We patrol pipelines, power lines and coast for their owners, and we build our own field equipment. Our small aircraft need a runway or a catcher, and most of our sites have neither. We need a fixed-wing unmanned surveillance aircraft that takes off and lands vertically from a cleared patch of firm ground, then flies a long patrol with stabilised day and thermal cameras.

Two people bring it in a van, put it together, fly it and turn it round for the next flight. It works outdoors in rain, dust and sun, from -10 to 40 °C. If it burns fuel, that must be kerosene, the only kind our sites stock. The ground crew must be able to stop every propeller by radio even if the flight computer has failed. If whatever drives it on patrol fails, it must still be able to land vertically.

| Need | Target or limit |
|---|---|
| Aircraft a year | 60 |
| Payload, cameras included | 4.5 kg |
| Mass without any fuel, payload aboard | 38 kg |
| Span; length, to fit our shelters | at most 4.1 m; 2.9 m |
| Longest piece in the van | at most 2.4 m |
| Patrol | 6 h at 30 m/s |
| Vertical flight, total per sortie | at least 3 min |
| Camera view | all round, horizon to straight down |
| Clearance under the camera, standing fully loaded | at least 120 mm |
| Landing load at each foot | 1.5 times its standing load, with half of that sideways |
| Turnaround by two people | 20 min |

---

**1. Loads to design for**

The target is 38 kg dry, but my piece list adds up to about 42 kg. I therefore size everything for an estimated 47.8 kg with full fuel, or 469 N. The centre of mass is then estimated at 142 mm behind the root leading edge. With front feet at y = -400 and rear feet at 1,110, a front foot carries 469 × 968/1,510/2 = 150 N and a rear foot 84 N. Landing makes that 225 N with 113 N sideways in front, and 126 N with 63 N behind. In flight I take 3.5 g.

**2. Fuel for the patrol, batteries for the hover**

With a lift-to-drag ratio of 12 and a propeller efficiency of 0.62, patrol takes 469 N × 30 m/s/12/0.62 = 1.9 kW. Six hours of that is 11.4 kWh. At 148 Wh/kg, batteries for that would weigh 77 kg. A kerosene two-stroke does the patrol instead, and batteries do the lifting.

Tilting the lift rotors forward would save the pusher propeller. But a hover propeller of 254 mm pitch advances only 25 m/s at 6,000 rpm, less than patrol speed. So four fixed 710 mm rotors lift, a 430 mm pusher drives, and the rotors park along the booms.

- A rotor gives about 200 N at 6,000 rpm (0.064 × 1.225 × 100² × 0.71⁴). Four give 1.7 times the weight.
- The rear pair carries 53%, or 124 N each. At 6.5 N m per 200 N that takes 4.0 N m; the motor is rated 4 and peaks at 7. There is no continuous margin, so the windings' temperature after a full hover at 40 °C must be worked out before release; if it is too high, the aircraft needs larger motors.
- The pusher reaches 215 mm from the centreline. With 20 mm between the discs and a rotor radius of 355, the booms stand at 590.

**3. A wing that comes apart at the booms**

A span of 3.73 m gives 1.08 m². With a lift coefficient of 1.3 it stalls at 23 m/s, so patrol speed is 1.28 times stall. A one-piece wing wouldn't fit the van. It splits into a 1,264 mm centre and two 1,100 mm panels.

Each panel carries a 30/25 mm tube in 7075 that slides 250 mm into the centre. At 3.5 g the joint bends by 144 N × 3.5 × 0.53 m = 267 N m, or 195 MPa. The centre's 40 × 40 × 1.5 box in 6061 sees about 224 MPa at the fuselage with no relief from the booms' weight, against a yield of about 276. That is its tightest section. A locating pin behind the tube stops twist, and a ball-lock pin goes through its eye only when the panel is home.

Skins are 0.46 mm 6061 sheet, bonded to ribs, with stringers under the upper ones. Moulded carbon would be lighter, but needs a mould for every skin and hand. Laser-cut, rolled sheet needs none at 60 a year.

**4. Booms that hold the batteries and still resist twist**

A front foot stands 122 mm outboard of its boom. Landing twists the boom by 225 × 0.122 + 113 × 0.3615 = 68 N m. The boom is an 80 × 45 × 1.5 box tube with a 62 × 618 mm battery opening beneath. With a loose cover the tube would be an open section at about 530 MPa, and it would yield. So the 0.91 mm hatch is a stressed panel on twenty M4 screws, 43 mm apart ahead of the wing. Shear flow is 68,000/(2 × 3,370) = 10 N/mm, or 430 N a screw. Friction holds about 500 N (2,500 N of preload × 0.2), a thin margin. At 75 mm apart each screw would carry 760 N, and a hard landing could creep the hatch onto its screws; the closer pitch costs twelve more in every turnaround.

**5. Legs**

The front legs are 12 mm glass-fibre rods splayed 21°, and act as springs. Landing bends them to about 400 MPa; they stand 900. The rear legs are nylon fairings on 12 mm 7075 rods, and have no spring.

**6. A tail that ties the booms together**

A tailplane with two fins needs three moving surfaces. An inverted V at 45° needs two, and its arch joins the booms. The hinge line lies 1,403 mm behind the wing spar, which the length limit allows. Panels are sintered PA12 on 8 mm tube spars.

One servo type moves all control surfaces and the throttle, on 18 mm arms and horns. A fully deflected aileron asks about 551 Pa × 0.786 × 0.07² × 0.2 = 0.42 N m. The servo holds 0.35 for long and stalls at 2, so full throw must be brief. Ruddervators ask half as much.

**7. Fuselage, engine and fuel**

Two aluminium longerons carry wing, tank and engine. Formed polycarbonate shells close the shape; ahead of the longerons the belly also helps the equipment floor to carry the turret. The tank holds 7 litres and lies across the centre of mass, which moves about 10 mm as it empties. A felt pick-up at each end keeps the engine fed nose up or down. The engine gives 5 N m at 5,500 rpm, 2.9 kW, through four rubber isolators on a firewall that unbolts with it.

**8. The camera ball**

Both axes are direct drives, without backlash.

- Pan: at most 3 kg at 45 mm radius, brought to 120°/s in 0.1 s, needs 0.13 N m. The motor gives 0.42.
- Tilt: 0.1 N m holds 1 kg only 10 mm off its axis, so the ball must be balanced. Hard stops protect its harness.

A slip ring lets pan turn endlessly. The ball closes on O-rings.

**9. Processes at 60 a year**

- Sheet parts: laser-cut, and rolled or folded where they aren't flat; radii are kept constant along each piece.
- Spars and booms: sawn from tube.
- Winglets, nacelles, tail and turret shells: sintered nylon, with bores and sealing faces machined afterwards.
- Fuselage shells: formed in hollow tools, so they need draft and must tolerate a varying wall.
- Fittings and turret bearings' seats: milled or turned 6061.
- Tank: rotationally moulded HDPE.

**10. Bought parts and wiring**

Bought: engine with generator, lift motors and controllers, propellers, servos, packs, cameras, radios, bearings and gimbal motors.

- Each boom has its own 44.4 V, 9 Ah pack. Each end of it feeds one motor through a contactor and a 120 A controller.
- The generator and a backup battery feed fused 28, 12 and 5 V rails. Two CAN buses serve port and starboard.
- A separate radio receiver cuts the ignition and opens the loop that holds the lift contactors. The loop has its own fused, battery-backed supply, so a dead engine leaves the rotors armed. From switch-on the receiver's relay keeps ignition and lift contactors off until the crew releases it by radio; it then stays closed, even out of range, until they press stop.
- Plugs at the wing and tail joints mate as the pieces slide together.

**11. Assembly and service**

1. Thread the frames on the longerons; fit floor, belly and deck.
2. Slide in the tank from behind, then fit firewall, engine, turret and avionics.
3. Bolt on the centre wing, then the equipped booms.
4. Slide on the outer wings, latch them, load the packs and close the hatches.
5. Slide on the tail, close the covers and fit the propellers last.

Packs are changed with the fuselage in a cradle, which isn't in the model yet; only the fuselage's two pins for it are. All hatch screws must be tight before the aircraft stands fuelled on its legs.

**12. Check against the brief**

| Target | Verdict |
|---|---|
| 60 a year | processes suit it; not costed |
| Payload 4.5 kg | to be tested; even added on top of 47.8 kg, thrust is 1.56 times weight |
| 38 kg dry | missed: about 42 kg; sheet metal and nylon are the price of few moulds; to settle before release: will the buyer accept 42 kg, or pay for carbon moulds if they can save 4 kg? |
| Span, length | met: 3.73 m; 2.56 m with the pitot tube |
| Longest piece | met: boom with tail boom, 2.08 m |
| 6 h at 30 m/s | to be tested; 5.7 kg of fuel needs a lift-to-drag ratio near 12 with rotors parked |
| 3 min vertical | to be tested; 800 Wh × 0.75/8.7 kW gives 4.1 min |
| Camera view | missed where legs cross the view, and aft, where the pusher turns in front of the first 3° below the horizon; travel met: endless pan, 20° up to 90° down; looking level aft the belly hides what lies just above the horizon; to settle before release: may the aircraft turn to see past a leg or the pusher? |
| Clearance 120 mm | to be tested; 141 mm unloaded, about 133 after the front legs bend |
| Landing load | to be tested, for hatch creep, the 295 mm without hatch screws under the wing, and the unsprung rear legs |
| 20 min turnaround | to be tested; 40 hatch screws and the cradle dominate, and walking 130 m in and out again adds about 3 min; two people must also try putting it together from the van |
| Kerosene; rain, dust and sun, -10 to 40 °C | fuel met; weather to be tested |
| Independent stop; landing after engine failure | provided by the separate loop; to be tested |

One more weakness: losing a lift rotor in hover loses the aircraft. It could fall on someone, so everyone stays at least 130 m from the pad while the rotors are live. The flight computer must be set to limit hover to 30 m height and 5 m/s, and one of the crew keeps a thumb on the stop. It flies farthest with an empty tank, at 42 kg. If pressing the stop takes 2 s, the other three rotors push it at most 5 × 2 + 600/42 × 2²/2 = 39 m and to 34 m/s; in the 2.5 s of its fall it covers 85 m more, 124 m in all. The crew releases the lift contactors only from outside this circle, and presses stop before walking in. People must also keep 130 m from the line along which the aircraft gathers or sheds speed on its rotors; how long that line is must be measured before release. The loss itself stays open: the buyer must say whether one failed rotor may cost the aircraft. If not, each boom end needs a second motor and rotor.

design.py (build123d, millimetres) builds the pieces and their assembly, and ends with product, the parts list, where each made piece names the folder of its shop programs. Its other words: bodies: what moves as one, the first standing still; joins: how the copies of a body hold; joints: a tree, each at 0 in the pose drawn; stops: copies that meet at the end of a range; loops: pins that close a linkage; cables: drawn only; order: each copy with the way it comes from, and how far; show: about six seconds of the product at work; yearly: how many are made in a year; spec: the ratings, loads, sizes and flows of such a product; drives: what moves each axis; tools: tool points with their payload; balances: it walks, flies, swims or balances. Part 1 of 6:

FILE: design.py
"""Hybrid quadplane surveillance UAV. x is the span (+x the port wing), y runs aft from the root leading edge, z is up."""

import math
from bisect import bisect
from functools import cache
from itertools import accumulate

from build123d import *


# ---------------------------------------------------------------- sizes

BOND = 0.05  # glue line
PASTE = 0.23  # gap-filling glue under the deck, whose wall varies
SLIP = 0.1  # play a side where pieces slide together
SHELL = 1.5  # wall of formed and sintered shells
EDGE_BREAK = 1 / 3  # share of its thickness by which a skin's cut edges are broken, on both sides
CLEAR = {2: 2.4, 2.2: 2.6, 2.9: 3.4, 3: 3.4, 4: 4.5, 6: 6.6}  # clearance holes by screw
PILOT = {2.2: 1.7, 2.9: 2.3}  # pilot holes of thread-forming screws
INSERT_D, INSERT_L = 4, 4  # M3 heat-set insert
CLINCH = {3: (4.2, 6.3, 1.5), 4: (5.4, 7.9, 2)}  # self-clinching nuts: hole, body, height

WING_Z = 388  # flat underside
ROOT_CHORD, TIP_CHORD = 330, 270  # the trailing edge is straight
CENTRE_HALF, PANEL_X, PANEL_SPAN, DIHEDRAL = 632, 633, 1100, 0.7
UPPER = [(0, 27), (0, 34.5, 10.5), (15, 45, 42), (52, 52.5, 240), (122, 54.5, 320), (196, 40.5, 300), (330, 1)]  # aerofoil: y, height, radius
LOWER = [(0, 27), (0, 19, 10.5), (16, 8.5, 45), (62, 0, 300), (330, 0)]
WEDGE = math.atan2(UPPER[-2][1] - UPPER[-1][1], UPPER[-1][0] - UPPER[-2][0])  # trailing edge angle
SKIN = 0.46
SKIN_BREAK = round(EDGE_BREAK * SKIN, 2)
SPAR_Y, SPAR_BOX, SPAR_WALL = 122, 40, 1.5  # centre spar
SPAR_H, SPAR_D, SPAR_BORE = 22, 33, 30.2  # outer spars
JOINER_D, JOINER_BORE, JOINER_IN, JOINER_BONDED, JOINER_LEAD = 30, 25, 250, 120, 0.8
SLEEVE_BORE = 30.16  # 1 3/16 inch drill
WEB_Y, WEB_T, WEB_FLANGE, WEB_R = 246, 0.76, 10, 1  # rear web
RIB_T = 1.9
NOSE_LAP = 6  # the nose strip runs on past the nose's corners, to lap each skin by 12
STRINGER_YS, STRINGER_W, STRINGER_H, OUTER_STRINGER_L = (60, 110, 160), 10, 7, 796  # under the upper skin
EDGE_STRIP, EDGE_STRIP_L = (3, 13), 168  # wedge inside a trailing edge, from its apex
CENTRE_RIBS, OUTER_RIBS = (80, 380, 550, 630), (2, 240, 520, 800, 1076)
HARNESS_Y, HARNESS_H, PLUG_D = 162, 29, 14  # cable way behind the spar
PLUG_LUG_W, PLUG_LUG_R = 2, 8.2  # clocks a connector in its seat
BOLT_YS, POINT_W, POINT_H = (40, 220), 20, (10, 24)  # hardpoints and wing beams
POINT_HALF, BEAM_HALF, KEY_HOLE = 42, 84, 12
PIN_D, PIN_L, PIN_BORE, PIN_FLAT, PIN_SHANK = 8, 20, 8.2, 3.3, 1.7  # locating pin
LATCH_X, LATCH_D = 34, 4  # ball-lock pin across the locating pin
PIN_H = sum(POINT_H) / 2
TONGUE, TONGUE_WALL, TONGUE_YS, CREST_YS = 16, 2.4, (150, 215), (128, 140)  # winglet tongue and its screws beneath and on top
WINGLET = [  # x, height of the chord's middle, lean, leading edge y, chord, thickness, twist
    (21, 0.5, 0, 66, 264, 42, 0), (44, 2, 8, 77, 254, 39, 0), (70, 10, 28, 94, 238, 33, 2), (93, 32, 54, 114, 220, 26, 5),
    (106, 66, 71, 132, 204, 21, 8), (117, 102, 74, 148, 190, 18, 9), (125, 131, 75, 163, 172, 15, 9), (128, 149, 75, 182, 132, 11, 9), (131, 159, 75, 208, 72, 6, 9)]
WINGLET_WALL, WINGLET_EDGE = 1.4, 1  # the trailing edge keeps its thickness up to the tip
FAIRING = [(56, 46, 52, 5, 38), (90, 36, 42, 3, 40), (101, 25, 29, 1.5, 30), (112, 16, 18, 0.8, 13), (128, 7, 8, 0.3, 3), (152, 1.6, 2, 0, 0)]  # x; growth ahead, aft, up, down
FAIRING_SPLIT = 110
DIPOLE_D, DIPOLE_L, DIPOLE_Y, PATCH = 5, 85, 228, (26, 26, 12)  # antennas in the winglets and the starboard pod
JUNCTION, JUNCTION_Y, JUNCTION_WINDOW, JUNCTION_FLANGE, JUNCTION_SCREW_X = (30, 30, 18), 174, 36, (52, 42, 1.5), 22
POD_R, POD_Z, POD_NOSE, POD_SEAM, POD_FULL, POD_END, POD_FEED_Y = 37, 404, -122, -70, -14, 70, 13

# Control surfaces and their linkage
SURFACE_SKIN, NOSE_IN, FLANK = 0.38, 10, 69
NOSE_R = NOSE_IN + SURFACE_SKIN
HINGE_Y, COVE = 261.5, 6
AILERON, FLAP = (267, 1053), (162, 358)  # ends along the outer panel and the centre section
FLAP_DROOP = 3
END_GAP, HINGE_W, PLUG_W = 1, 14, 12
HINGE_D, HINGE_PIN_L, AILERON_PIN_L, PIN_IN = 4, 24, 35, 9  # an outer pin draws out at the panel's end and frees its surface
FLAP_PIN_L = CENTRE_HALF - 2 - FLAP[1] + PIN_IN
BUSH_D, BUSH_L, BUSH_FLANGE, BUSH_LIP, BUSH_GRIP = 5.5, 6, 9.5, 0.75, 0.08  # pressed into a reamed seat; the flange keeps it captive
CRANK, PUSHROD, ARM_T, BALL_D, BALL_W = 18, 70, 3, 6.5, 5
SERVO_X, SERVO_Y, SERVO_T = (-34.5, -2), (-27.5, 8), 15
LUG_X, LUG_YS, LUG_T = -18, (-31.5, 12), 2
BAY_HALF, BAY_Y = 25, (-37, 17.5)
KEY_ROOM = 28  # beside a wing servo, for the key of its link screw
COVER_SCREWS = {aside: [(LUG_X + x, y) for x in (-13, 13 + aside) for y in (-33.8, 14.3)] for aside in (0, KEY_ROOM)}
EXIT_X, EXIT_W, EXIT_Y, EXIT_SILL = 3.5, 13, 226, 21  # a pushrod's way out through the rear web and the upper skin
HOOD_Y, HOOD_TOP = (217, 248), 35.5
COVER_T = 0.46
HORN_X = ARM_T - BALL_W / 2
AILERON_LINK, FLAP_LINK = (sum(ends) / 2 - HORN_X for ends in (AILERON, FLAP))  # each horn stands in the middle of its surface
HORN_RIB_W, HORN_SCREWS = 22, [(-5.5, 24), (5.5, 24)]

BOOM_X, BOOM_Z = 590, 361.5
BOOM_W, BOOM_H, BOOM_WALL, BOOM_R = 80, 45, 1.5, 8
BOOM_Y = (-548, 790)
BOOM_TOP, BOOM_IN = BOOM_H / 2, BOOM_H / 2 - BOOM_WALL
ROTOR_YS, ROTOR_D, ROTOR_PITCH = (-510, 720), 710, 254  # 28 x 10 inch
MOTOR_D, MOTOR_H, MOTOR_PCD, WELL_D = 63, 60, 40, 68
MOTOR_VENT_D, WEEP_D, WEEP_Y = 13, 6, 40  # air ways under a motor, and the drain beside it
MOUNT_W, MOUNT_L, MOUNT_T = 63, 66, 4.76
HUB_PCD, HUB_H, HUB_D, PILOT_D, PLATE_T = 23, 10, 38, 10, 3.04
MOTOR_Z = MOUNT_T - BOOM_IN
ESC_YS, ESC_WINDOW, ESC_SCREWS = (-326, 545), (44, 84), 49
PACK_Y, PACK_W, PACK_H, PAD_YS = (-235, 325), 57, 36, (-180, 280)
PLUG_GRIP = 0.02  # interference a side of a power plug in its socket
DOCK, DOCK_Z, DOCK_SCREW_X, CONTACT_D, CONTACT_X = (30, 14), 20, 10, 6, 7  # a plug in the boom's roof over each end of the pack
PACK_SCREW, CONTACTOR, CONTACTOR_YS = (14, 8), (40, 24, 16), (PACK_Y[0] - 23, PACK_Y[1] + 23)
BOOM_PLUG, BOOM_PLUG_NOSE = (14, 24), (7, 17)
CONDUIT_D, CONDUIT_WALL, CONDUIT_Y, CONDUIT_Z = 6, 0.5, (610, 742), -13.5  # takes the tail's harness past the rear motor, below its bell
CONDUIT_X = BOOM_W / 2 - BOOM_WALL - BOND - CONDUIT_D / 2
OPENING_Y, OPENING_W, CRADLE_T = (-264, 354), 62, 2.5
HATCH_Y, HATCH_T, HATCH_SCREW_Z = (-286, 366), 0.91, -6
HATCH_PITCH, HATCH_END_X = 43, 22  # of the hatch's screws ahead of the wing, and across its front end
HATCH_SCREWS = [sum(OPENING_Y) / 2 + HATCH_PITCH * k for k in range(-7, 1)] + [340]
FITTING_W, FITTING_T, FITTING_SEAT, FITTING_WINDOW = 24, 3, 48, 76  # saddle between boom and wing
FITTING_Z, FITTING_PITCH, FITTING_SCREW_Z = (2, WING_Z + POINT_H[0] - BOOM_Z), 12, 8
LEG_Y, LEG_X, LEG_SPLAY, LEG_D, LEG_IN, FOOT_D = -400, -4, 21, 12, 38, 24
LEG_OUT = (BOOM_Z - BOOM_TOP - FOOT_D / 2) / math.cos(math.radians(LEG_SPLAY))
LEG_WAY = Vector(math.sin(math.radians(LEG_SPLAY)), 0, -math.cos(math.radians(LEG_SPLAY)))
LEG_MOUTH = Vector(LEG_X, 0, -BOOM_TOP)
LEG_GRIP = LEG_MOUTH - LEG_WAY * 26  # the set screw's axis crosses the leg's here
SOCKET_W, SOCKET_L, SOCKET_SCREWS = 56, 24, {1: (-4, 4), -1: (-21, 21)}  # screws on top and beneath
LEAD_WAY = (15, 6, 16)  # x, z, diameter
TAIL_Z, TAIL_BOOM_D, TAIL_BOOM_WALL, TAIL_BOOM_Y = 374, 32, 1, (795, 1470)
SPIGOT_L, COLLAR_T, BARREL_D, BARREL_L = 30, 5, 38, 50  # tail boom socket
REAR_LEG_Y, ROD_D, ROD_Z, CRUSH_L = 1110, 12, (160, 407), 20
REAR_LEG = [(0, 40, 9), (50, 50, 12), (150, 68, 18), (298, 85, 21)]  # z, chord, thickness
PEG_Y, PEG_D, PEG_L = 48, 4, 4  # keeps a rear leg edge-on in its saddle
FRONT_NACELLE = [(-604, 41, -24, 31, 3.5, 5), (-545, 43, -24.5, 32, 4.5, 7), (-510, 43.5, -24.5, 33, 4.5, 7), (-475, 43, -24.5, 31, 5, 7), (-440, 42, -24.5, 24.5, 7, 7)]  # y, half width, bottom, top, fullness above and below
REAR_NACELLE = [(630, 42, -24.5, 25, 7, 7), (680, 43, -24.5, 32, 4.5, 7), (720, 43.5, -24.5, 34, 4.5, 7), (795, 43, -24.5, 34, 4.5, 7), (850, 32, -17, 33.5, 2.8, 3), (905, 19, -6, 31, 2, 2)]
INLET_W, INLET_MOUTH = 30, (42, 16)  # the rear motor's air inlet; width and length of its mouth, which ends where the roof is a full wall

TAIL_Y, TAIL_SLOPE, ARCH_R, ARCH_WALL = 1525, 45, 185, 1.8  # TAIL_Y is the hinge line
TAIL_L = BOOM_X / math.cos(math.radians(TAIL_SLOPE)) - ARCH_R * math.tan(math.radians(TAIL_SLOPE))
TAIL_CHORD, TAIL_THICK, TAIL_HINGE, TAIL_WALL = (220, 160), (22, 14), 0.7, 1
STUB, TAIL_MID, TAIL_LINK = 60, 355, 85
TAIL_END_GAP = 3  # a ruddervator is located at its middle hinge, and its ends are free to grow
TAIL_SPAR_Y, TAIL_SPAR_D, TAIL_SPAR_BORE, TAIL_SPAR = -32, 8, 5, (20, 666)
HINGE_ROD = (STUB - 12, 660)
TAIL_BOLT_Y, TAIL_POD_R, TAIL_POD_Y = 1420, 20, 1335
TAIL_BORE = 32.15  # 1 17/64 inch drill

SEAM_Z, LAND_Z = 346, 349  # up to LAND_Z the frames hold the deck's edge flush with the belly
HULL = [(-870, 72, 284, 420, 2.2, 2.4), (-645, 79, 278, 432, 2.4, 2.7), (-535, 82, 275, 438, 2.6, 2.9), (-240, 91, 266, 448, 3.3, 3.1), (0, 94, 265, 452, 4, 3.1),
        (220, 93, 265, 452, 4, 3.1), (330, 89, 266, 448, 3.7, 3.2), (400, 82, 270, 440, 3.3, 3), (520, 76, 286, 426, 2.8, 2.6), (570, 63, 302, 412, 2.4, 2.3), (604, 42, 318, 396, 2.1, 2.1)]
NOSE_DOME = 130
COVER_SEAM, FIREWALL_Y, FIREWALL_T = -70, 400, 4.76
STRIP_W, STRIP_T, STRIP_SQUEEZE, STRIP_Y = 14, 2, 0.4, (-76, -71)  # weather strip behind the nose cover's edges
SADDLE_Y, SADDLE_Z, WING_COVER_HALF = (-4, 334), 386, 60
RING_YS, RING_L, RING_DEPTH, ARCH_Y, ARCH_DEPTH = (-750, -535), 12, 8, (-86, -62), 9.5
FRAME_YS, TANK_FRAME_Y, FRAME_T = (22, 236, 338), -246, 2.28
LONGERON_X, LONGERON_W, LONGERON_Z, LONGERON_WALL = 58, 25, (370, 385), 2
LONGERON_Y = (RING_YS[1] - RING_L / 2, 378)
BRACKET_Y, BRACKET_T, BRACKET_TOP, BRACKET_SCREW_YS, FIREWALL_BOLT_ZS = (345, FIREWALL_Y - FIREWALL_T), 12, 409, (353, 369), (378, 402)
BRACKET_W = LONGERON_W - 2 * LONGERON_WALL - 2 * SLIP
WING_POST_D = 12
TANK_Y, TANK_HALF, TANK_Z, TANK_WALL, BUNG_Y, BUNG_D = (-236, 375), 78, (273, 366), 3, 70, 24  # 7 litres; it slides out aft when the firewall is off
FILLER_Y, FEED_X, NIPPLE_H, PICK_UP_YS, PICK_UP = -50, 7.5, 11, (-205, 345), (20, 14)
FELT_SQUASH = 0.4  # of a pick-up on the tank's floor
TRIM_T, TRIM_LIP, TANK_STOP_Z = 1.5, 2, 332  # rubber between the tank and the frames
FAN, FAN_PITCH, FAN_Y, FAN_Z = (60, 60, 15), 50, -408.5, 282
VENT_D, VENT_XS, VENT_Y, DRAIN_YS = 14, (-40, -20, 0, 20, 40), 383, (-256, 10, 130, 248)
PANEL_Y, PANEL_Z, PANEL_D = -780, 327, 12  # arming plug and master switch, at the nose and clear of the rotors
PAN_DRIVER_Y, WHIP_AT, WHIP_HOLE = -716, (-44, -560), 6.5
STRAP_YS, STRAP_W = (-20, 280), 20
PAD, PACK_PAD_T, TANK_PAD_T = (14, 40), 10, 5
FLOOR_Z, FLOOR_T, FLOOR_HALF, FLOOR_LIP, FLOOR_NOSE, FLOOR_R = 321, 1.52, 58, 14, -826, 2
FLOOR_SCREW_X = 44
DAMPER_D, DAMPER_H, DAMPED_T = 15, 15, 2.66  # the plates' thickness keeps the screws off the mounts' floors
BUFFER_NUT = {4: 4, 6: 6}  # depth of a rubber mount's tapped hole
TRAY_Z, TRAY_Y, TRAY_HALF = FLOOR_Z + DAMPER_H, (-532, -256), 44.5
TRAY_DAMPERS = [(x, y) for x in (-22, 22) for y in (-430, -290)]
BOARD_T, STANDOFF_L, STANDOFF_D = 1.6, 10, 4.2
AUTOPILOT_Y, AUTOPILOT, POWER_Y, POWER, BOARD_EDGE = -410, (84, 66), -316, (84, 112), 4.5
BACKUP, BACKUP_EARS, EAR_T = (76, 68, 36), 38.5, 3
PAYLOAD_HATCH_Y, PAYLOAD_HATCH_W, PAYLOAD_HATCH_R = (-539, -326), 110, 8
BACKUP_Y, PROCESSOR_Y, ALTIMETER_Y, RELAY_Y = -486, -792, -360, -482
POWER_PLUGS = {"generator": (-27, 47), "starboard": (-11, 47), "port": (11, 47), "fan": (28, 47), "engine": (5, 24), "stop": (-13, 24),
               "battery": (-27, -47), "payload": (-13, -47), "radios": (5, -47), "autopilot": (23, -47)}
AUTOPILOT_PLUGS = {"power": (23, 25), "altimeter": (-24, 25), "sensors": (-20, -25), "radio": (0, -25), "turret": (20, -25)}
SHELF_YS, SHELF, SHELF_SCREW_Y, BAYS, UNIT_PITCH = (-460, -170), (136, 130), 58, (27, 32), 30
RIVET_NUT_D, RIVET_HEAD = 5, 0.8  # M3 blind rivet nut
SHELF_Z = LONGERON_Z[1] + RIVET_HEAD
CRADLE_PIN_Z, PITOT_Z = 336, 314
ENGINE_Z, ENGINE_SQUARE, ISOLATOR_D, ISOLATOR, SHIELD_T, BACKPLATE_T = 356, 80, 25, 20, 0.3, 4.5
ENGINE_Y = FIREWALL_Y + SHIELD_T + ISOLATOR
GROMMET_X, GROMMET_Z, GROMMET_D = 20, 418, 14
RING_SCREWS = [(-70, 318), (70, 318), (0, 431)]
CYLINDER_Y, THROTTLE_AT, EXHAUST_AT = 85, (51.5, 120, 16), (-50, 96)  # from the engine's mounting face
MUFFLER_D, STUB_D, STUB_L, WRAP_T, EXHAUST_PORT_D = 32, 12, 95, 3, 38  # the port leaves the stub room to rock with the engine
LINING_Y, LINING_T = (FIREWALL_Y + 20, 560), 0.8
PUSHER_Y, PUSHER_D, PUSHER_PITCH, PUSHER_HUB, PUSHER_PCD = 190, 430, 610, (46, 18), 30  # 17 x 24 inch
INTAKE_Z = 420
INTAKE = [(402, 44, 380, 473, 2.8, 3), (480, 54, 380, 473, 2.1, 3), (530, 54, 380, 468, 2.1, 3), (585, 28, 380, 436, 2.4, 3)]  # it swells beside the cylinder, which rocks on the isolators

# Turret
TURRET_Y, TURRET_Z, TILT_POSE = -645, 214, 25
TILT_RANGE, TILT_OVERRUN = (-20, 90), 5  # down from level; the stops stand this far beyond the controller's limits
STOP_R, STOP_W, STOP_H, STOP_RIB = (29, 36), 8, 6, 3  # a lug on each side of the ball runs between two ribs in the cheek
BALL_R, BALL_WALL, BALL_SIDE, BALL_FACE, BALL_SEAM = 73, 2.5, 56, -43, 29
WINDOWS = {"Zoom": (-6, 35, 35), "Rangefinder": (33, 3, 37), "Thermal": (-20, -28, 45), "Spotter": (26, -33, 16)}  # x, z, diameter
POINTER, POINTER_Y, GLASS_T = (-4, 61, 12), -24, 2
BROW_D = 9  # the brow over the pointer's window ends in a land
BENCH_Y, COLUMNS = 20, [(8, -56), (-36, 43), (36, 43)]
CAMERA_SCREWS = {"Zoom": [(-18, 35), (6, 35)], "Rangefinder": [(25, -7), (25, 9)], "Thermal": [(-28, -24), (-6, -24)], "Spotter": [(26, -39), (26, -27)]}
DRIVER_SCREWS = [(-22, 6), (12, 6)]
CORD, SEAM_GAP, GROOVE, GROOVE_SIDES = 2, 0.3, 1.2, (1.4, 4)  # the O-ring is squeezed 25% between milled faces
SEAL_WASHER, BUNG_L, BUNG_SQUEEZE, YOKE_GAP = 0.5, 6, 0.55, 1.5
YOKE_TOP, CHEEK_R, COLLAR_Z, COLLAR_R, BELLY_HOLE = 61, 45, 270, 77, 2 * (BALL_R + YOKE_GAP)
COLLAR_LAND = 1.2  # the collar's rim is this wide where it meets the belly
ARM_X, ARM_W, ARM_SCREW_Y, CHEEK_SCREW_Z = (62, 68), 28, 8, 32
BRIDGE_Z, SHAFT_PCD = (75, 79.76), 42
HUB_SCREW_R = 24.5
HUB_BORE, HUB_CORD, HUB_GROOVE = 43, 1, (20.72, 52.5, 54)  # the groove's radius and ends; the O-ring is squeezed 22%
SEAL_LEAD_L, SEAL_LEAD_ANGLE, SEAL_LEAD_RS = 1.5, 18, (2, 0.2)  # lead-in for that O-ring, ISO 3601-2; rounded at the bore and at the mouth
TILT_HUB = [(20.025, 41), (21.475, 41), (21.475, 56), (27.5, 56), (27.5, 58), (14.5, 58), (14.5, 61), (10.5, 61), (10.5, 60), (12.015, 60), (12.015, 55), (19, 55), (19, 50.5), (20.025, 50.5)]  # radius, x; seat of a 6802 bearing
TRUNNION = [(5.5, 39.5), (8.485, 39.5), (8.485, 52.5), (9.5, 52.5), (9.5, 54), (8.75, 54), (8.75, 55), (7.485, 55), (7.485, 67), (5.5, 67)]
PAN_SHAFT = [(6.5, BRIDGE_Z[1]), (26, BRIDGE_Z[1]), (26, 83), (16.3, 83), (16.3, 88), (14.985, 88), (14.985, 95), (14.5, 95), (14.5, 99), (12.985, 99), (12.985, 117.5),
             (9.985, 117.5), (9.985, 130.5), (8.8, 130.5), (8.8, 132), (9.5, 132), (9.5, 137.5), (8.485, 137.5), (8.485, 146), (6.5, 146)]  # radius, z
PAN_THREAD = (19, 1, 132, 137.5)
PAN_HOUSING = [(21.015, 88), (27, 88), (27, 116), (41, 116), (41, 122), (25.025, 122), (25.025, 101), (24, 101), (24, 96), (19.5, 96), (19.5, 95), (21.015, 95)]  # bearings sit in retaining compound
PAN_CAP = [(22, 120), (24.99, 120), (24.99, 122), (33, 122), (33, 126.5), (19.98, 126.5), (19.98, 131), (16.015, 131), (16.015, 124), (14.5, 124), (14.5, 122), (22, 122)]
LID_EAR, LID_BORE, READER_TOP, LEAD_HOLE, LEAD_Z = 2.5, 40.08, 144, 3.5, 98.5
PAN_TOP, CAP_TOP, LID_TOP, CAP_PCD, LID_PCD, HOUSING_PCD, TURRET_PCD = 122, 126.5, 149, 60, 54, 75, 100

# ---------------------------------------------------------------- modelling helpers

X, Y, Z = Vector(1, 0, 0), Vector(0, 1, 0), Vector(0, 0, 1)
CUT, KEEP = Mode.SUBTRACT, Mode.INTERSECT
ALL = (-2000, 2000)


def both(half):
    return -half, half


def about(middle, size):
    return middle - size / 2, middle + size / 2


def block(x, y, z, mode=Mode.ADD):
    with Locations((min(x), min(y), min(z))):
        Box(abs(x[1] - x[0]), abs(y[1] - y[0]), abs(z[1] - z[0]), align=Align.MIN, mode=mode)


def rods(d, starts, way, length, mode=Mode.ADD):
    with Locations(*[Plane(start, z_dir=way) for start in starts]):
        Cylinder(d / 2, length, align=(Align.CENTER, Align.CENTER, Align.MIN), mode=mode)


def bores(d, starts, way, length):
    rods(d, starts, way, length, CUT)


def circle_of(pcd, count, start=45):
    turns = [math.radians(start + 360 * k / count) for k in range(count)]
    return [(pcd / 2 * math.cos(a), pcd / 2 * math.sin(a)) for a in turns]


def corners_of(width, length):
    return [(x, y) for x in both(width / 2) for y in both(length / 2)]


def station(y):
    """The plane across the aircraft at y; its normal points forward."""
    return Plane.XZ.offset(-y)


def outline(corners, plane=Plane.XY):
    """A face through corners (u, v) or (u, v, radius)."""
    points, runs = [Vector(c[0], c[1]) for c in corners], []
    for k, (corner, p) in enumerate(zip(corners, points)):
        if len(corner) < 3:
            runs.append([p])
            continue
        a, b = (points[k - 1] - p).normalized(), (points[(k + 1) % len(points)] - p).normalized()
        half, r = math.radians(a.get_angle(b)) / 2, corner[2]
        runs.append([p + a * (r / math.tan(half)), p + (a + b).normalized() * (r / math.sin(half) - r), p + b * (r / math.tan(half))])
    edges = []
    for run, following in zip(runs, runs[1:] + runs[:1]):
        edges += [Edge.make_three_point_arc(*run)] if len(run) > 1 else []
        edges.append(Edge.make_line(run[-1], following[0]))
    return plane * Face(Wire(edges))


def shifted(corners, by):
    """An open line of corners moved to its left; radii follow."""
    points, out = [Vector(c[0], c[1]) for c in corners], []
    ways = [(b - a).normalized() for a, b in zip(points, points[1:])]
    for corner, p, a, b in zip(corners, points, ways[:1] + ways, ways + ways[-1:]):
        q = p + Z.cross(a + b) * (by / (1 + a.dot(b)))
        out.append((q.X, q.Y, *[r - by * math.copysign(1, a.cross(b).Z) for r in corner[2:]]))
    return out


def strip(corners, thickness, plane=Plane.XY):
    """The section of bent sheet that lies to the left of a line of corners."""
    return outline(corners + shifted(corners, thickness)[::-1], plane)


def turned(profile, lead=0.0):
    """A piece turned about z from (radius, z) corners; lead chamfers its outside corners."""
    with BuildPart() as part:
        revolve(outline(broken(profile, lead), Plane.XZ), Axis.Z)
    return part.part


def broken(profile, lead):
    """An anticlockwise profile with its square outside corners chamfered."""
    points, out = [Vector(*c) for c in profile], []
    for k, p in enumerate(points):
        a, b = p - points[k - 1], points[(k + 1) % len(points)] - p
        square = lead and a.normalized().cross(b.normalized()).Z > 0.99 and min(a.length, b.length) > 2.1 * lead
        out += [p - a.normalized() * lead, p + b.normalized() * lead] if square else [p]
    return [(p.X, p.Y) for p in out]


def ring_profile(bore, d, z):
    return [(bore / 2, z[0]), (d / 2, z[0]), (d / 2, z[1]), (bore / 2, z[1])]


def ring(bore, d, z, lead=0.0):
    return turned(ring_profile(bore, d, z), lead)


def plate(sketch, thickness):
    with BuildPart() as part:
        extrude(sketch, thickness, dir=Z)
    return part.part


def break_cut_edges(part, thickness):
    """Chamfers the rim and the windows of a sheet; round holes lie under heads and plugs."""
    cuts = [face for face in part.faces() if face.area < thickness * sum(edge.length for edge in face.edges())]
    sheet = [edge for face in part.faces() if face not in cuts for edge in face.edges()]
    chamfer([edge for face in cuts if face.geom_type != GeomType.CYLINDER for edge in face.edges() if edge in sheet], round(EDGE_BREAK * thickness, 2))


def other_hand(piece, plane=Plane.YZ):
    with BuildPart() as part:
        add(piece)
        mirror(about=plane, mode=Mode.REPLACE)
    return part.part


def oval(y, half, z0, z1, above, below, mid, draft):
    """A section of a streamlined body; above and below say how full it is (2 is an ellipse)."""
    edges = []
    for high, power in ((z1 - mid, above), (z0 - mid, below)):
        lean = math.tan(math.radians(draft)) * abs(high)
        turns = [k * math.pi / 400 for k in range(401)]
        rise = [math.sin(t) ** (2 / power) if 0 < k < 400 else 0 for k, t in enumerate(turns)]
        fine = [((half - lean * r) * math.copysign(abs(math.cos(t)) ** (2 / power), math.cos(t)), y, mid + high * r) for t, r in zip(turns, rise)]
        run = [0, *accumulate(math.dist(a, b) for a, b in zip(fine, fine[1:]))]
        spots = [(bisect(run, s := run[-1] * k / 14) - 1, s) for k in range(1, 14)]
        between = [Vector(fine[i]) + (Vector(fine[i + 1]) - fine[i]) * ((s - run[i]) / (run[i + 1] - run[i])) for i, s in spots]
        ways = [Vector(-lean, 0, way * high).normalized() * (run[-1] / 14) for way in (1, -1)]
        edges.append(Edge.make_spline([Vector(fine[0]), *between, Vector(fine[-1])], ways, parameters=list(range(15)), scale=False))
    return Wire(edges)


def even(rows, count):
    """Rows at even steps, on curves through the given ones that never overshoot them."""
    steps = [math.hypot(b[0] - a[0], max(abs(v - u) for u, v in zip(a[1:4], b[1:4]))) for a, b in zip(rows, rows[1:])]
    rates = [[(v - u) / h for u, v in zip(a, b)] for a, b, h in zip(rows, rows[1:], steps)]
    slopes = [rates[0], *([2 * p * q / (p + q) if p * q > 0 else 0 for p, q in zip(a, b)] for a, b in zip(rates, rates[1:])), rates[-1]]
    out = []
    for i in range(count):
        s, k = i * sum(steps) / (count - 1), 0
        while k < len(steps) - 1 and s > steps[k]:
            s, k = s - steps[k], k + 1
        t, h = s / steps[k], steps[k]
        out.append([(1 + 2 * t) * (1 - t) ** 2 * a + t * (1 - t) ** 2 * h * p + t * t * (3 - 2 * t) * b + t * t * (t - 1) * h * q
                    for a, b, p, q in zip(rows[k], rows[k + 1], slopes[k], slopes[k + 1])])
    return out


def streamlined(rows, mids, wall=0.0, dome=0.0, draft=0.0, count=20):
    """A smooth solid along y, widest at the heights mids, with a dome in front; wall gives the room inside it."""
    laid = []
    for k, ((y, half, z0, z1, *powers), mid) in enumerate(zip(rows, mids)):
        a, b = rows[max(k - 1, 0)], rows[min(k + 1, len(rows) - 1)]
        side, low, high = (wall * math.hypot(1, (b[i] - a[i]) / (b[0] - a[0])) for i in (1, 2, 3))
        powers = [-1 / math.log2((half * 2 ** (-1 / n) - wall / math.sqrt(2)) / (half - wall)) for n in powers]
        laid.append((y, half - side, z0 + low, z1 - high, *powers, mid))
    if dome:
        y, half, z0, z1, above, below, mid = laid[0]
        laid[:1] = [(y + dome - (dome - wall) * math.sqrt(1 - f * f), half * f, mid + (z0 - mid) * f, mid + (z1 - mid) * f, above, below, mid)
                    for f in (0.08, 0.2, 0.3, 0.4, 0.5, 0.6, 0.7, 0.8, 0.87, 0.93, 0.97, 0.99, 1)]
    return Solid.make_loft([oval(*row, draft) for row in even(laid, count)])


def naca(u):
    """Half the thickness of a symmetric aerofoil of unit thickness, at the share u of its chord."""
    return 5 * (0.2969 * math.sqrt(u) - 0.126 * u - 0.3516 * u ** 2 + 0.2843 * u ** 3 - 0.1015 * u ** 4)


def foil_face(points):
    """A face whose edge runs from the trailing edge round the nose and back."""
    points = [Vector(p) for p in points]
    return Face(Wire([Edge.make_spline(points, parameters=list(range(len(points)))), Edge.make_line(points[-1], points[0])]))


def foil(plane, nose, chord, thick, wall=0.0, end=1.0, camber=0.0):
    """An aerofoil along the plane's x from nose, as far as the share end of its chord; wall gives the room inside."""
    shares = [end * (1 - math.cos(k * math.pi / 24)) for k in range(13)]
    inner = [(nose + 1.5 * wall * (1 - u) + chord * u, 4 * camber * chord * u * (1 - u), thick * naca(u) + 0.3 * u - wall * min(1, 3.5 * naca(min(u, 0.3)))) for u in shares]
    return foil_face([plane.from_local_coords((u, mean + side * half)) for side, rows in ((1, inner[::-1]), (-1, inner[1:])) for u, mean, half in rows])


# ---------------------------------------------------------------- standard parts

HEADS = {"ISO4762": {2: (3.8, 2, 1.5), 3: (5.5, 3, 2.5), 4: (7, 4, 3), 6: (10, 6, 5)}, "ISO7380": {3: (5.7, 1.65, 2), 4: (7.6, 2.2, 2.5)}}  # head, height, key
NUTS = {4: (7, 3.2, 5), 6: (10, 5.2, 7), 8: (13, 6.8, 9.2)}  # ISO 10511: flats, hexagon, height
PAN_HEADS = {2.2: (4.2, 1.8), 2.9: (5.5, 2.4)}
WASHERS = {6: (6.4, 12, 1.6), 8: (8.4, 16, 1.6)}  # ISO 7089: bore, diameter, thickness


@cache
def make_screw(standard, d, length):
    head, high, key = HEADS[standard][d]
    crown = [(head / 2, 0.9 * high), (0.45 * head, high)] if standard == "ISO4762" else [(head / 2, 0.15 * high), (0.45 * head, 0.4 * high), (0.22 * head, high)]
    with BuildPart() as part:
        add(turned([(0, -length), (0.38 * d, -length), (d / 2, 0.12 * d - length), (d / 2, 0), (head / 2, 0), *crown, (0, high)]))
        with BuildSketch(Plane.XY.offset(high)):
            RegularPolygon(key / 2, 6, major_radius=False)
        extrude(amount=-0.55 * high, mode=CUT)
    return part.part


@cache
def make_tapping_screw(d, length):
    head, high = PAN_HEADS[d]
    with BuildPart() as part:
        add(turned([(0, -length), (0.1 * d, -length), (d / 2, 0.8 * d - length), (d / 2, 0), (head / 2, 0), (head / 2, 0.58 * high), (0.33 * head, high), (0, high)]))
        block(both(0.25 * head), both(0.25), (high / 2, high), CUT)
        block(both(0.25), both(0.25 * head), (high / 2, high), CUT)
    return part.part


def make_set_screw(d, length):
    with BuildPart() as part:
        add(turned([(0, -length), (0.38 * d, -length), (d / 2, 0.12 * d - length), (d / 2, 0), (0, 0)]))
        with BuildSketch():
            RegularPolygon(d / 4, 6, major_radius=False)
        extrude(amount=-2.3, mode=CUT)
    return part.part


def make_lock_nut(d):
    flats, hexagon, high = NUTS[d]
    with BuildPart() as part:
        with BuildSketch():
            RegularPolygon(flats / 2, 6, major_radius=False)
        extrude(amount=hexagon)
        rods(0.85 * flats, [(0, 0, 0)], Z, high)
        bores(d, [(0, 0, 0)], Z, high)
    return part.part


def make_washer(d):
    bore, across, thick = WASHERS[d]
    return ring(bore, across, (0, thick))


def make_clinch_nut(d):
    hole, body, high = CLINCH[d]
    return turned([(d / 2, -0.9), (hole / 2, -0.9), (hole / 2, 0), (body / 2, 0), (body / 2, high), (d / 2, high)])


def make_insert(length=INSERT_L):
    return ring(3, INSERT_D, (-length, 0))


def make_rivet_nut():
    """Drawn without the collar that setting folds under the wall"""
    r = RIVET_NUT_D / 2
    return turned([(1.5, -8.2), (r, -8.2), (r, 0), (4, 0), (4, RIVET_HEAD), (1.85, RIVET_HEAD), (1.85, -4.5), (1.5, -4.5)])


def make_pin(d, z):
    with BuildPart() as part:
        rods(d, [(0, 0, z[0])], Z, z[1] - z[0])
        chamfer(part.edges().filter_by(GeomType.CIRCLE), d / 10)
    return part.part


def make_hinge_bush():
    bore, seat = HINGE_D / 2 + 0.03, (BUSH_D + BUSH_GRIP) / 2
    return turned([(bore, BUSH_LIP - BUSH_L), (seat, BUSH_LIP - BUSH_L), (seat, 0), (BUSH_FLANGE / 2, 0), (BUSH_FLANGE / 2, BUSH_LIP), (bore, BUSH_LIP)])


def make_buffer(d, high, thread, stud):
    """Rubber mount with a stud below and a tapped hole above."""
    r, t, floor = d / 2, thread / 2, high - BUFFER_NUT[thread]
    return turned([(0, -stud), (t, -stud), (t, 0), (r, 0), (r, 2), (r - 0.6, high / 2), (r, high - 2), (r, high), (t, high), (t, floor), (0, floor)])


def connector_lug(z, more=0.0, mode=Mode.ADD):
    block(both(PLUG_LUG_W / 2 + more), (-PLUG_LUG_R - more, -5.5), z, mode)


def make_harness_socket():
    """Blind-mating socket: the flange lies behind the wall at z = 0, the mouth looks along +z."""
    r = PLUG_D / 2 - BOND
    with BuildPart() as part:
        add(turned([(0, -14), (r - 1, -14), (r - 1, -2), (r + 2, -2), (r + 2, 0), (r, 0), (r, 2.5), (4.9, 2.5), (4.9, -7), (0, -7)]))
        block(both(1.2), (4, 5.7), (-2, 2.5), CUT)  # keyway
        connector_lug((-6, 2))
    return part.part


def make_harness_plug():
    r = PLUG_D / 2 - BOND
    with BuildPart() as part:
        add(turned([(0, -12), (r - 1, -12), (r - 1, -2), (r + 2, -2), (r + 2, 0), (r, 0), (r, 2.5), (4.5, 2.5), (4.5, 12), (3.8, 13), (0, 13)]))
        block(both(0.8), (4, 5.2), (2.5, 8))  # key
        connector_lug((-6, 2))
    return part.part


def make_hole_plug():
    r = KEY_HOLE / 2
    return turned([(0, -1.8), (r - 0.5, -1.8), (r + 0.6, -SKIN - 0.4), (r + 0.3, -SKIN - 0.4), (r + 0.3, 0), (r + 2, 0), (r + 1, 0.8), (0, 1.2)])


# ---------------------------------------------------------------- wing

def taper(x):
    """The outer panel's chord at x, as a share of the root's."""
    return 1 - (1 - TIP_CHORD / ROOT_CHORD) * x / PANEL_SPAN


def tapered(corners, share):
    """An aerofoil line shrunk toward the trailing edge; the rolled radii stay."""
    edge = corners[-1][1]
    nose = [(ROOT_CHORD * (1 - share), corners[0][1] * share)]
    return nose + [(ROOT_CHORD + (y - ROOT_CHORD) * share, edge + (h - edge) * share, *r) for y, h, *r in corners[1:]]


def wing_section(share=1.0, inset=0.0, plane=Plane.XY):
    upper, lower = shifted(tapered(UPPER, share), -inset), shifted(tapered(LOWER, share), inset)
    if inset > 0:  # the room inside ends short of the trailing edge
        back = 10 * inset
        upper[-1], lower[-1] = (upper[-1][0] - back, upper[-1][1] + back * math.tan(WEDGE)), (upper[-1][0] - back, inset)
    return outline(lower[1:] + upper[:0:-1], plane)


@cache
def wing_points(share=1.0, inset=0.0):
    """(y, height) round the aerofoil, from the upper trailing edge by the nose to the lower one."""
    face = wing_section(share, inset)
    box, rows = face.bounding_box(), []
    for k in range(1, 17):
        y = box.min.X + (box.size.X - 0.5) * (1 - math.cos(k * math.pi / 32))
        cut = (Edge.make_line((y, -10), (y, 70)) & face).bounding_box()
        rows.append((y, cut.min.Y, cut.max.Y))
    return [(y, top) for y, _, top in rows[::-1]] + [(box.min.X, UPPER[0][1] * share)] + [(y, low) for y, low, _ in rows]


def wing_room(x):
    """The centre wing between two stations as a solid, with sliding play round it."""
    return Solid.extrude(wing_section(1, -SLIP, Plane.YZ.offset(x[0])).moved(Pos(0, 0, WING_Z)), X * (x[1] - x[0]))


def under_skin(x, y, share=1.0, inset=SKIN + SLIP):
    """The point beneath the upper skin at x and y."""
    return Vector(x, y, (Edge.make_line((y, -10), (y, 70)) & wing_section(share, inset)).bounding_box().max.Y)


def on_skin(x, y):
    """A place on top of the centre wing; z points out of it."""
    a, b = (under_skin(x, v, inset=0) for v in about(y, 2))
    return Plane((a + b) / 2, x_dir=X, z_dir=X.cross(b - a)).location


def notch(ends):
    return (ends[0] - END_GAP, ends[1] + END_GAP), (HINGE_Y - COVE, ROOT_CHORD + 5)


def servo_window(link):
    return (link + LUG_X - BAY_HALF, link + LUG_X + BAY_HALF + KEY_ROOM), tuple(HINGE_Y - PUSHROD + y for y in BAY_Y)


def pushrod_exit(link):
    return about(link + EXIT_X, EXIT_W), (EXIT_Y, HINGE_Y)


def outer_hinge(ends):
    return ends[1] + END_GAP + HINGE_W / 2, HINGE_Y


def skin_openings(outer, upper):
    """Windows (x range, y range) and holes (x, y, diameter) of a skin, seen from above."""
    if outer:
        screws = [(PANEL_SPAN - TONGUE / 2, y, CLEAR[2.9]) for y in (CREST_YS if upper else TONGUE_YS)]
        if upper:
            return [notch(AILERON), pushrod_exit(AILERON_LINK)], screws
        return [notch(AILERON), servo_window(AILERON_LINK)], screws + [(*outer_hinge(AILERON), CLEAR[3])]
    if upper:
        windows, middle = [notch(FLAP), pushrod_exit(FLAP_LINK)], [(0, y, KEY_HOLE) for y in BOLT_YS]
        holes = [(x, y, KEY_HOLE) for x in (LONGERON_X, BOOM_X) for y in BOLT_YS] + [(BOOM_X + LATCH_X, BOLT_YS[1], KEY_HOLE - 2)]
    else:
        windows = [notch(FLAP), servo_window(FLAP_LINK), (about(BOOM_X, JUNCTION_WINDOW), about(JUNCTION_Y, JUNCTION_WINDOW)),
                   *[(about(BOOM_X, FITTING_WINDOW), about(y, FITTING_W + 2)) for y in BOLT_YS]]
        holes = [(LONGERON_X, y, WING_POST_D + 2) for y in BOLT_YS] + [(BOOM_X, POD_FEED_Y, 6), (*outer_hinge(FLAP), CLEAR[3])]
        holes += [(BOOM_X + x, JUNCTION_Y, CLEAR[3]) for x in both(JUNCTION_SCREW_X)]
        middle = [(0, HARNESS_Y, 2 * PLUG_D)]
    return windows + [((-x[1], -x[0]), y) for x, y in windows], middle + holes + [(-x, y, d) for x, y, d in holes]


def skin_ends(outer):
    return [(0, 1), (PANEL_SPAN, taper(PANEL_SPAN))] if outer else [(-CENTRE_HALF, 1), (CENTRE_HALF, 1)]


def skin_section(upper, x, share, less):
    """A skin at x with its leading and trailing edges broken, and thinner by less on both sides."""
    line, inward = tapered(UPPER if upper else LOWER, share), -1 if upper else 1
    nose, tail = (Vector(end) + (Vector(near[:2]) - Vector(end)).normalized() * SKIN_BREAK for end, near in (line[:2], line[:-3:-1]))
    outside, inside = (shifted([(nose.X, nose.Y), *line[1:-1], (tail.X, tail.Y)], inward * depth) for depth in (less, SKIN - less))
    a, b = (shifted(line, inward * depth) for depth in (SKIN_BREAK, SKIN - SKIN_BREAK))
    return outline([a[0], *outside, a[-1], b[-1], *inside[::-1], b[0]], Plane.YZ.offset(x))


def window_rim(upper, x, y, depth, more):
    """A window in the flat part of a skin, at a depth under the outside and wider by more all round."""
    def height(v):
        return UPPER[-1][1] + (ROOT_CHORD - v) * math.tan(WEDGE) - depth / math.cos(WEDGE) if upper else depth

    (x0, x1), (y0, y1) = ((low - more, high + more) for low, high in (x, y))
    return Face(Wire.make_polygon([(u, v, height(v)) for u, v in ((x0, y0), (x1, y0), (x1, y1), (x0, y1))]))


@cache
def wing_skin(outer, upper):
    """Its rim and windows are broken on both sides; the windows ahead of the spar lie hidden over the booms."""
    windows, holes = skin_openings(outer, upper)
    (x0, near), (x1, far) = skin_ends(outer)
    stations = [(x0, near, SKIN_BREAK), (x0 + SKIN_BREAK, near, 0), (x1 - SKIN_BREAK, far, 0), (x1, far, SKIN_BREAK)]
    levels = [(-SKIN_BREAK, 2 * SKIN_BREAK), (SKIN_BREAK, 0), (SKIN - SKIN_BREAK, 0), (SKIN + SKIN_BREAK, 2 * SKIN_BREAK)]
    with BuildPart() as part:
        loft([skin_section(upper, *row) for row in stations], ruled=True)
        for x, y in windows:
            if y[0] > SPAR_Y:
                loft([window_rim(upper, x, y, *level) for level in levels], ruled=True, mode=CUT)
            else:
                block(x, y, (-1, 60), CUT)
        for x, y, d in holes:
            bores(d, [(x, y, -1)], Z, 60)
    return part.part


def make_centre_upper_skin():
    return wing_skin(outer=False, upper=True)


def make_centre_lower_skin():
    return wing_skin(outer=False, upper=False)


def make_port_upper_skin():
    return wing_skin(outer=True, upper=True)


def make_port_lower_skin():
    return wing_skin(outer=True, upper=False)


def make_starboard_upper_skin():
    return other_hand(make_port_upper_skin())


def make_starboard_lower_skin():
    return other_hand(make_port_lower_skin())


def nose_line(share, lap=NOSE_LAP):
    """The outside of the strip that joins the two skins behind the leading edge, (y, height)."""
    halves = []
    for skin, inward in ((UPPER, -1), (LOWER, 1)):
        corner, following = (Vector(c[:2]) for c in shifted(tapered(skin, share), inward * (SKIN + BOND))[1:3])
        end = corner + (following - corner).normalized() * lap
        halves.append([(end.X, end.Y), (corner.X, corner.Y, skin[1][2])])
    return halves[0] + halves[1][::-1]


def nose_strip_ends(outer):
    return [(0, 1), (OUTER_WEB_L, taper(OUTER_WEB_L))] if outer else skin_ends(outer)


def nose_strip(outer):
    with BuildPart() as part:
        loft([strip(nose_line(share), SKIN, Plane.YZ.offset(x)) for x, share in nose_strip_ends(outer)], ruled=True)
    return part.part


def make_centre_nose_strip():
    return nose_strip(outer=False)


def make_port_nose_strip():
    return nose_strip(outer=True)


def make_starboard_nose_strip():
    return other_hand(make_port_nose_strip())


STRINGER_LINE = [(0, -STRINGER_H), (0, 0, WEB_R + SKIN), (-STRINGER_W, 0)]


def make_stringer(length):
    with BuildPart() as part:
        extrude(strip(STRINGER_LINE, SKIN, Plane.YZ), length / 2, both=True)
    return part.part


def stringer_flange(y, x, share):
    """The heel and the toe of a stringer that starts at y on the root chord."""
    heel = ROOT_CHORD + (y - ROOT_CHORD) * share
    return under_skin(x, heel, share), under_skin(x, heel - STRINGER_W, share)


def stringer_place(y, ends):
    (a, toe_a), (b, toe_b) = (stringer_flange(y, *end) for end in ends)
    return Plane((a + b) / 2, x_dir=b - a, z_dir=(b - a).cross(a - toe_a + b - toe_b)).location


def make_edge_strip():
    """Gives both skins of a trailing edge a land for their glue; from the apex of the wedge."""
    flank = [(-y, y * math.tan(WEDGE / 2)) for y in EDGE_STRIP]
    with BuildPart() as part:
        extrude(outline(flank + [(y, -h) for y, h in flank[::-1]], Plane.YZ), EDGE_STRIP_L / 2, both=True)
    return part.part


def make_centre_spar():
    with BuildPart() as part:
        with BuildSketch(Plane.YZ):
            Rectangle(SPAR_BOX, SPAR_BOX)
            Rectangle(SPAR_BOX - 2 * SPAR_WALL, SPAR_BOX - 2 * SPAR_WALL, mode=CUT)
        extrude(amount=CENTRE_HALF, both=True)
    return part.part


def make_outer_spar():
    return ring(SPAR_BORE, SPAR_D, (0, OUTER_RIBS[-1] + RIB_T))


def make_wing_joiner():
    return ring(JOINER_BORE, JOINER_D, (-JOINER_IN, JOINER_BONDED), JOINER_LEAD)


SLEEVE_WAY = Vector(-math.cos(math.radians(DIHEDRAL)), 0, -math.sin(math.radians(DIHEDRAL)))
SLEEVE_MOUTH = Vector(PANEL_X - CENTRE_HALF, 0, SPAR_H - SPAR_BOX / 2 - SKIN - BOND)


def make_joiner_sleeve():
    """Fills the end of the box spar; its bore sets the dihedral."""
    half = SPAR_BOX / 2 - SPAR_WALL - SLIP
    with BuildPart() as part:
        rods(JOINER_D + 3.5, [SLEEVE_MOUTH], SLEEVE_WAY, JOINER_IN + 5)
        for x in (0, 10 - JOINER_IN / 2, 20 - JOINER_IN):
            block((x - 20, x), both(half), both(half))
        block((-JOINER_IN, 0), ALL, ALL, KEEP)
        bores(SLEEVE_BORE, [SLEEVE_MOUTH], SLEEVE_WAY, JOINER_IN + 5)
    return part.part

def web_line():
    """The outside of the rear web's channel, (y, height)."""
    low, r = SKIN + BOND, WEB_R + WEB_T
    top = UPPER[-1][1] + (ROOT_CHORD - WEB_Y) * math.tan(WEDGE) - low / math.cos(WEDGE)
    return [(WEB_Y - WEB_FLANGE, low), (WEB_Y, low, r), (WEB_Y, top, r), (WEB_Y - WEB_FLANGE * math.cos(WEDGE), top + WEB_FLANGE * math.sin(WEDGE))]


OUTER_WEB_L = OUTER_RIBS[-1] + RIB_T
CENTRE_WEB, OUTER_WEB = (2 * CENTRE_HALF, FLAP_LINK + EXIT_X), (OUTER_WEB_L, AILERON_LINK + EXIT_X - OUTER_WEB_L / 2)


def rear_web(length, pushrod):
    """Notched for a pushrod to both sides of its middle, so that it fits either hand."""
    with BuildPart() as part:
        extrude(strip(web_line(), WEB_T, Plane.YZ), length / 2, both=True)
        for x in both(pushrod):
            block(about(x, EXIT_W), ALL, (EXIT_SILL, 60), CUT)
    return part.part


def make_centre_web():
    return rear_web(*CENTRE_WEB)


def make_outer_web():
    return rear_web(*OUTER_WEB)


def rib_blank(share, stringers=STRINGER_YS):
    """A rib from the nose strip to the rear web, with the cable way and notches for the stringers."""
    notches = [stringer_flange(y, 0, share) for y in stringers]
    with BuildSketch() as rib:
        add(wing_section(share, SKIN + BOND))
        heel, toe = WEB_Y - WEB_FLANGE - 1, WEB_Y - WEB_T - BOND
        Polygon((-1, -1), (heel, -1), (heel, 3), (toe, 3), (toe, 22), (heel, 24), (heel, 60), (-1, 60), align=None, mode=KEEP)
        add(strip(shifted(nose_line(share, NOSE_LAP + 0.5), -1), 1 + SKIN + BOND), mode=CUT)
        for a, b in notches:
            foot = a.Z - STRINGER_H - 0.6
            Polygon((b.Y - 1, 60), (b.Y - 1, b.Z - 1.5), (a.Y - 3, foot), (a.Y + 1.5, foot), (a.Y + 1.5, 60), align=None, mode=CUT)
        with Locations((HARNESS_Y, HARNESS_H)):
            Circle(PLUG_D / 2, mode=CUT)
            Rectangle(PLUG_LUG_W + 2 * SLIP, PLUG_LUG_R + 2 * SLIP, align=(Align.CENTER, Align.MAX), mode=CUT)
        with Locations((HARNESS_Y + 28, 19)):
            Circle(12, mode=CUT)
    return rib.sketch


def make_centre_rib():
    with BuildSketch() as rib:
        add(rib_blank(1))
        with Locations((SPAR_Y, SKIN + BOND)):
            Rectangle(SPAR_BOX + 2 * SLIP, 2 * (SPAR_BOX + SLIP), mode=CUT)
        with Locations(*[(y, PIN_H) for y in BOLT_YS]):
            Rectangle(POINT_W + 2 * SLIP, POINT_H[1] - POINT_H[0] + 2 * SLIP, mode=CUT)
        with Locations((76, 27)):
            Circle(13, mode=CUT)
    return plate(rib.sketch, RIB_T)


def make_outer_rib(number):
    share = taper(OUTER_RIBS[number] + RIB_T)
    nose, spar = ROOT_CHORD * (1 - share), SPAR_Y - SPAR_D / 2
    with BuildSketch() as rib:
        add(rib_blank(share, STRINGER_YS if OUTER_RIBS[number] < OUTER_STRINGER_L else ()))
        with Locations((SPAR_Y, SPAR_H)):
            Circle(SPAR_D / 2 + SLIP, mode=CUT)
        with Locations(((nose + spar) / 2 + 2, UPPER[0][1] * share)):
            SlotOverall(spar - nose - 18, 22 * share, mode=CUT)
        with Locations((BOLT_YS[1], PIN_H)):
            Circle(8 if number else PIN_D / 2 + BOND, mode=CUT)
        if number == 0:  # a flat clocks the locating pin
            with Locations((BOLT_YS[1], PIN_H - PIN_FLAT - BOND)):
                Rectangle(PIN_D, 2, align=(Align.CENTER, Align.MAX))
    return plate(rib.sketch, RIB_T)


def make_boom_hardpoint():
    """Lies through two ribs; its outer end takes the outer wing's locating pin and the latch pin."""
    with BuildPart() as part:
        block(both(POINT_HALF), both(POINT_W / 2), POINT_H)
        bores(CLEAR[6], [(0, 0, 0)], Z, POINT_H[1])
        bores(PIN_BORE, [(POINT_HALF, 0, PIN_H)], -X, PIN_L + 2)
        bores(LATCH_D + 0.1, [(LATCH_X, 0, 0)], Z, POINT_H[1])
    return part.part


def make_wing_beam():
    with BuildPart() as part:
        block(both(BEAM_HALF), both(POINT_W / 2), POINT_H)
        bores(CLEAR[6], [(x, 0, 0) for x in both(LONGERON_X)], Z, POINT_H[1])
        bores(4, [(0, 0, 0)], Z, POINT_H[1])
    return part.part


LOCATING_PIN = [(0, -13), (2.4, -13), (3, -12.4), (3, -PIN_SHANK - 1.6), (2.3, -PIN_SHANK - 1.6), (2.3, -PIN_SHANK), (PIN_D / 2, -PIN_SHANK), (PIN_D / 2, 0), (6, 0), (6, 2),
                (PIN_D / 2, 2), (PIN_D / 2, 9), (PIN_D / 2 - 0.2, 10), (PIN_D / 2 - 0.2, PIN_L + 1), (PIN_D / 2 - 1.2, PIN_L + 2), (0, PIN_L + 2)]
PIN_EYE, PIN_EYE_D = PANEL_X + OUTER_RIBS[0] - PIN_H * math.sin(math.radians(DIHEDRAL)) - BOOM_X - LATCH_X, LATCH_D + 0.5


def make_locating_pin():
    """Its shank sits in the root rib; the latch pin passes its eye only when the wing is home."""
    with BuildPart() as part:
        add(turned(LOCATING_PIN))
        block(both(PIN_D), (PIN_FLAT, PIN_D), (-PIN_SHANK, 0), CUT)
        bores(PIN_EYE_D, [(0, -PIN_D, PIN_EYE)], Y, 2 * PIN_D)
    return part.part


def make_latch_pin():
    """Its sprung balls lock beneath the hardpoint until the button is pressed; the head stands in sight on the wing."""
    r, grip = LATCH_D / 2, POINT_H[1] - POINT_H[0]
    with BuildPart() as part:
        add(turned([(0, -grip - 5), (r - 0.6, -grip - 5), (r, -grip - 4), (r, 0), (4.5, 0), (4.5, 12), (7, 12), (7, 13.5), (6, 14.5), (2, 14.5), (2, 16), (0, 16)]))
        with Locations(*[(0, y, -grip - 0.6) for y in both(r - 0.6)]):
            Sphere(0.85)
    return part.part


def make_junction_frame():
    """Lies on the lower skin round the window through which the junction comes out with its leads."""
    screws = [(x, 0, 0) for x in both(JUNCTION_SCREW_X)]
    with BuildPart() as part:
        add(make_box((JUNCTION_FLANGE[0] + 4, JUNCTION_FLANGE[1] + 6, 4)))
        rods(7, screws, Z, 8)
        block(both(JUNCTION_WINDOW / 2), both(JUNCTION_WINDOW / 2), ALL, CUT)
        bores(PILOT[2.2], screws, Z, 8)
    return part.part


def make_junction():
    """The socket in its flange meets the boom's plug as the boom is bolted on."""
    thick = JUNCTION_FLANGE[2]
    with BuildPart() as part:
        add(make_box(JUNCTION))
        add(make_box(JUNCTION_FLANGE).moved(Pos(0, 0, -thick)))
        block(both(BOOM_PLUG_NOSE[0] / 2 + 0.5), both(BOOM_PLUG_NOSE[1] / 2 + 0.5), (-thick, 8), CUT)
        bores(CLEAR[2.2], [(x, 0, 0) for x in both(JUNCTION_SCREW_X)], -Z, thick)
    return part.part


CREST_H = wing_section(taper(PANEL_SPAN - TONGUE / 2)).bounding_box().max.Y


def winglet_section(x, height, lean, nose, chord, thick, twist, wall=0.0):
    share = taper(PANEL_SPAN)
    deep = max(h for _, h in wing_points(share))
    plane = Pos(x, nose + chord / 2, height) * Rot(0, -lean, 0) * Rot(twist, 0, 0)
    chord, low, thick = chord - 14 * wall, wall, thick - 2.2 * wall
    rows, blunt = wing_points(share), (WINGLET_EDGE - UPPER[-1][1] * thick / deep) / 2
    points = []
    for k, (y, h) in enumerate(rows):
        u = 1 - (ROOT_CHORD - y) / TIP_CHORD
        points.append(plane * Pos(0, (u - 0.5) * chord - 5.5 * wall, low + h * thick / deep + math.copysign(blunt * u, len(rows) / 2 - k)))
    return foil_face([point.position for point in points])


def in_winglet(row):
    """The middle of a winglet's section, where the dipole passes it."""
    return (winglet_section(*row) & Face.make_rect(1000, 1000, station(DIPOLE_Y))).edge() @ 0.5


DIPOLE_TOP = in_winglet(WINGLET[-2])
DIPOLE_WAY = (DIPOLE_TOP - in_winglet(WINGLET[4])).normalized()
DIPOLE_FOOT = DIPOLE_TOP - DIPOLE_WAY * DIPOLE_L


@cache
def make_port_winglet():
    share = taper(PANEL_SPAN)
    rows = [(0, 0, 0, ROOT_CHORD - TIP_CHORD, TIP_CHORD, max(h for _, h in wing_points(share)), 0), *WINGLET]
    with BuildPart() as room:
        loft([winglet_section(*row, WINGLET_WALL) for row in rows])
        block((3, 200), ALL, (0, WINGLET[-3][1]), KEEP)
    with BuildPart() as part:
        loft([winglet_section(*row) for row in rows])
        add(room.part, mode=CUT)
        extrude(wing_section(share, SKIN + SLIP, Plane.YZ.offset(1)), TONGUE + 1, dir=-X)
        extrude(wing_section(share, TONGUE_WALL, Plane.YZ.offset(4)), TONGUE + 4, dir=-X, mode=CUT)
        rods(8, [(-TONGUE / 2, y, 1) for y in TONGUE_YS], Z, 10)
        bores(PILOT[2.9], [(-TONGUE / 2, y, 0) for y in TONGUE_YS], Z, 12)
        rods(8, [(-TONGUE / 2, y, CREST_H - 1.2) for y in CREST_YS], -Z, 10)
        bores(PILOT[2.9], [(-TONGUE / 2, y, CREST_H) for y in CREST_YS], -Z, 12)
        bores(DIPOLE_D + 2 * SLIP, [DIPOLE_FOOT], DIPOLE_WAY, 2 * DIPOLE_L)  # the dipole is potted in from the tip
    return part.part


def make_starboard_winglet():
    return other_hand(make_port_winglet())


def pod_body(wall):
    """The leading-edge pod about its own axis, which is y."""
    with BuildPart() as part:
        with BuildSketch():
            with Locations((0, POD_FULL)):
                Ellipse(POD_R - wall, POD_FULL - POD_NOSE - wall)
            Polygon((0, POD_NOSE - 1), (POD_R + 1, POD_NOSE - 1), (POD_R + 1, POD_END), (0, POD_END), align=None, mode=KEEP)
        revolve(axis=Axis.Y)
    return part.part


POD_SEAM_R = POD_R * math.sqrt(1 - ((POD_FULL - POD_SEAM) / (POD_FULL - POD_NOSE)) ** 2)


def make_wing_pod():
    sole = BOOM_Z + BOOM_TOP + 0.5 - POD_Z
    with BuildPart() as room:
        add(pod_body(SHELL))
        block(ALL, (POD_SEAM + 3, POD_END), (sole + SHELL, POD_R), KEEP)
    with BuildPart() as part:
        add(pod_body(0))
        block(ALL, (POD_SEAM, BOLT_YS[0] - FITTING_W / 2 - 2), (sole, POD_R + 1), KEEP)
        add(room.part, mode=CUT)
        rods(2 * POD_SEAM_R - 6, [(0, POD_SEAM, 0)], -Y, 4)  # spigot for the cap
        block(ALL, (POD_NOSE, POD_SEAM), (-POD_R, sole + SHELL + SLIP), CUT)
        bores(6, [(0, POD_SEAM + 3, 0)], -Y, 7)
        add(wing_room(both(50)).moved(Pos(0, 0, -POD_Z)), mode=CUT)
    return part.part
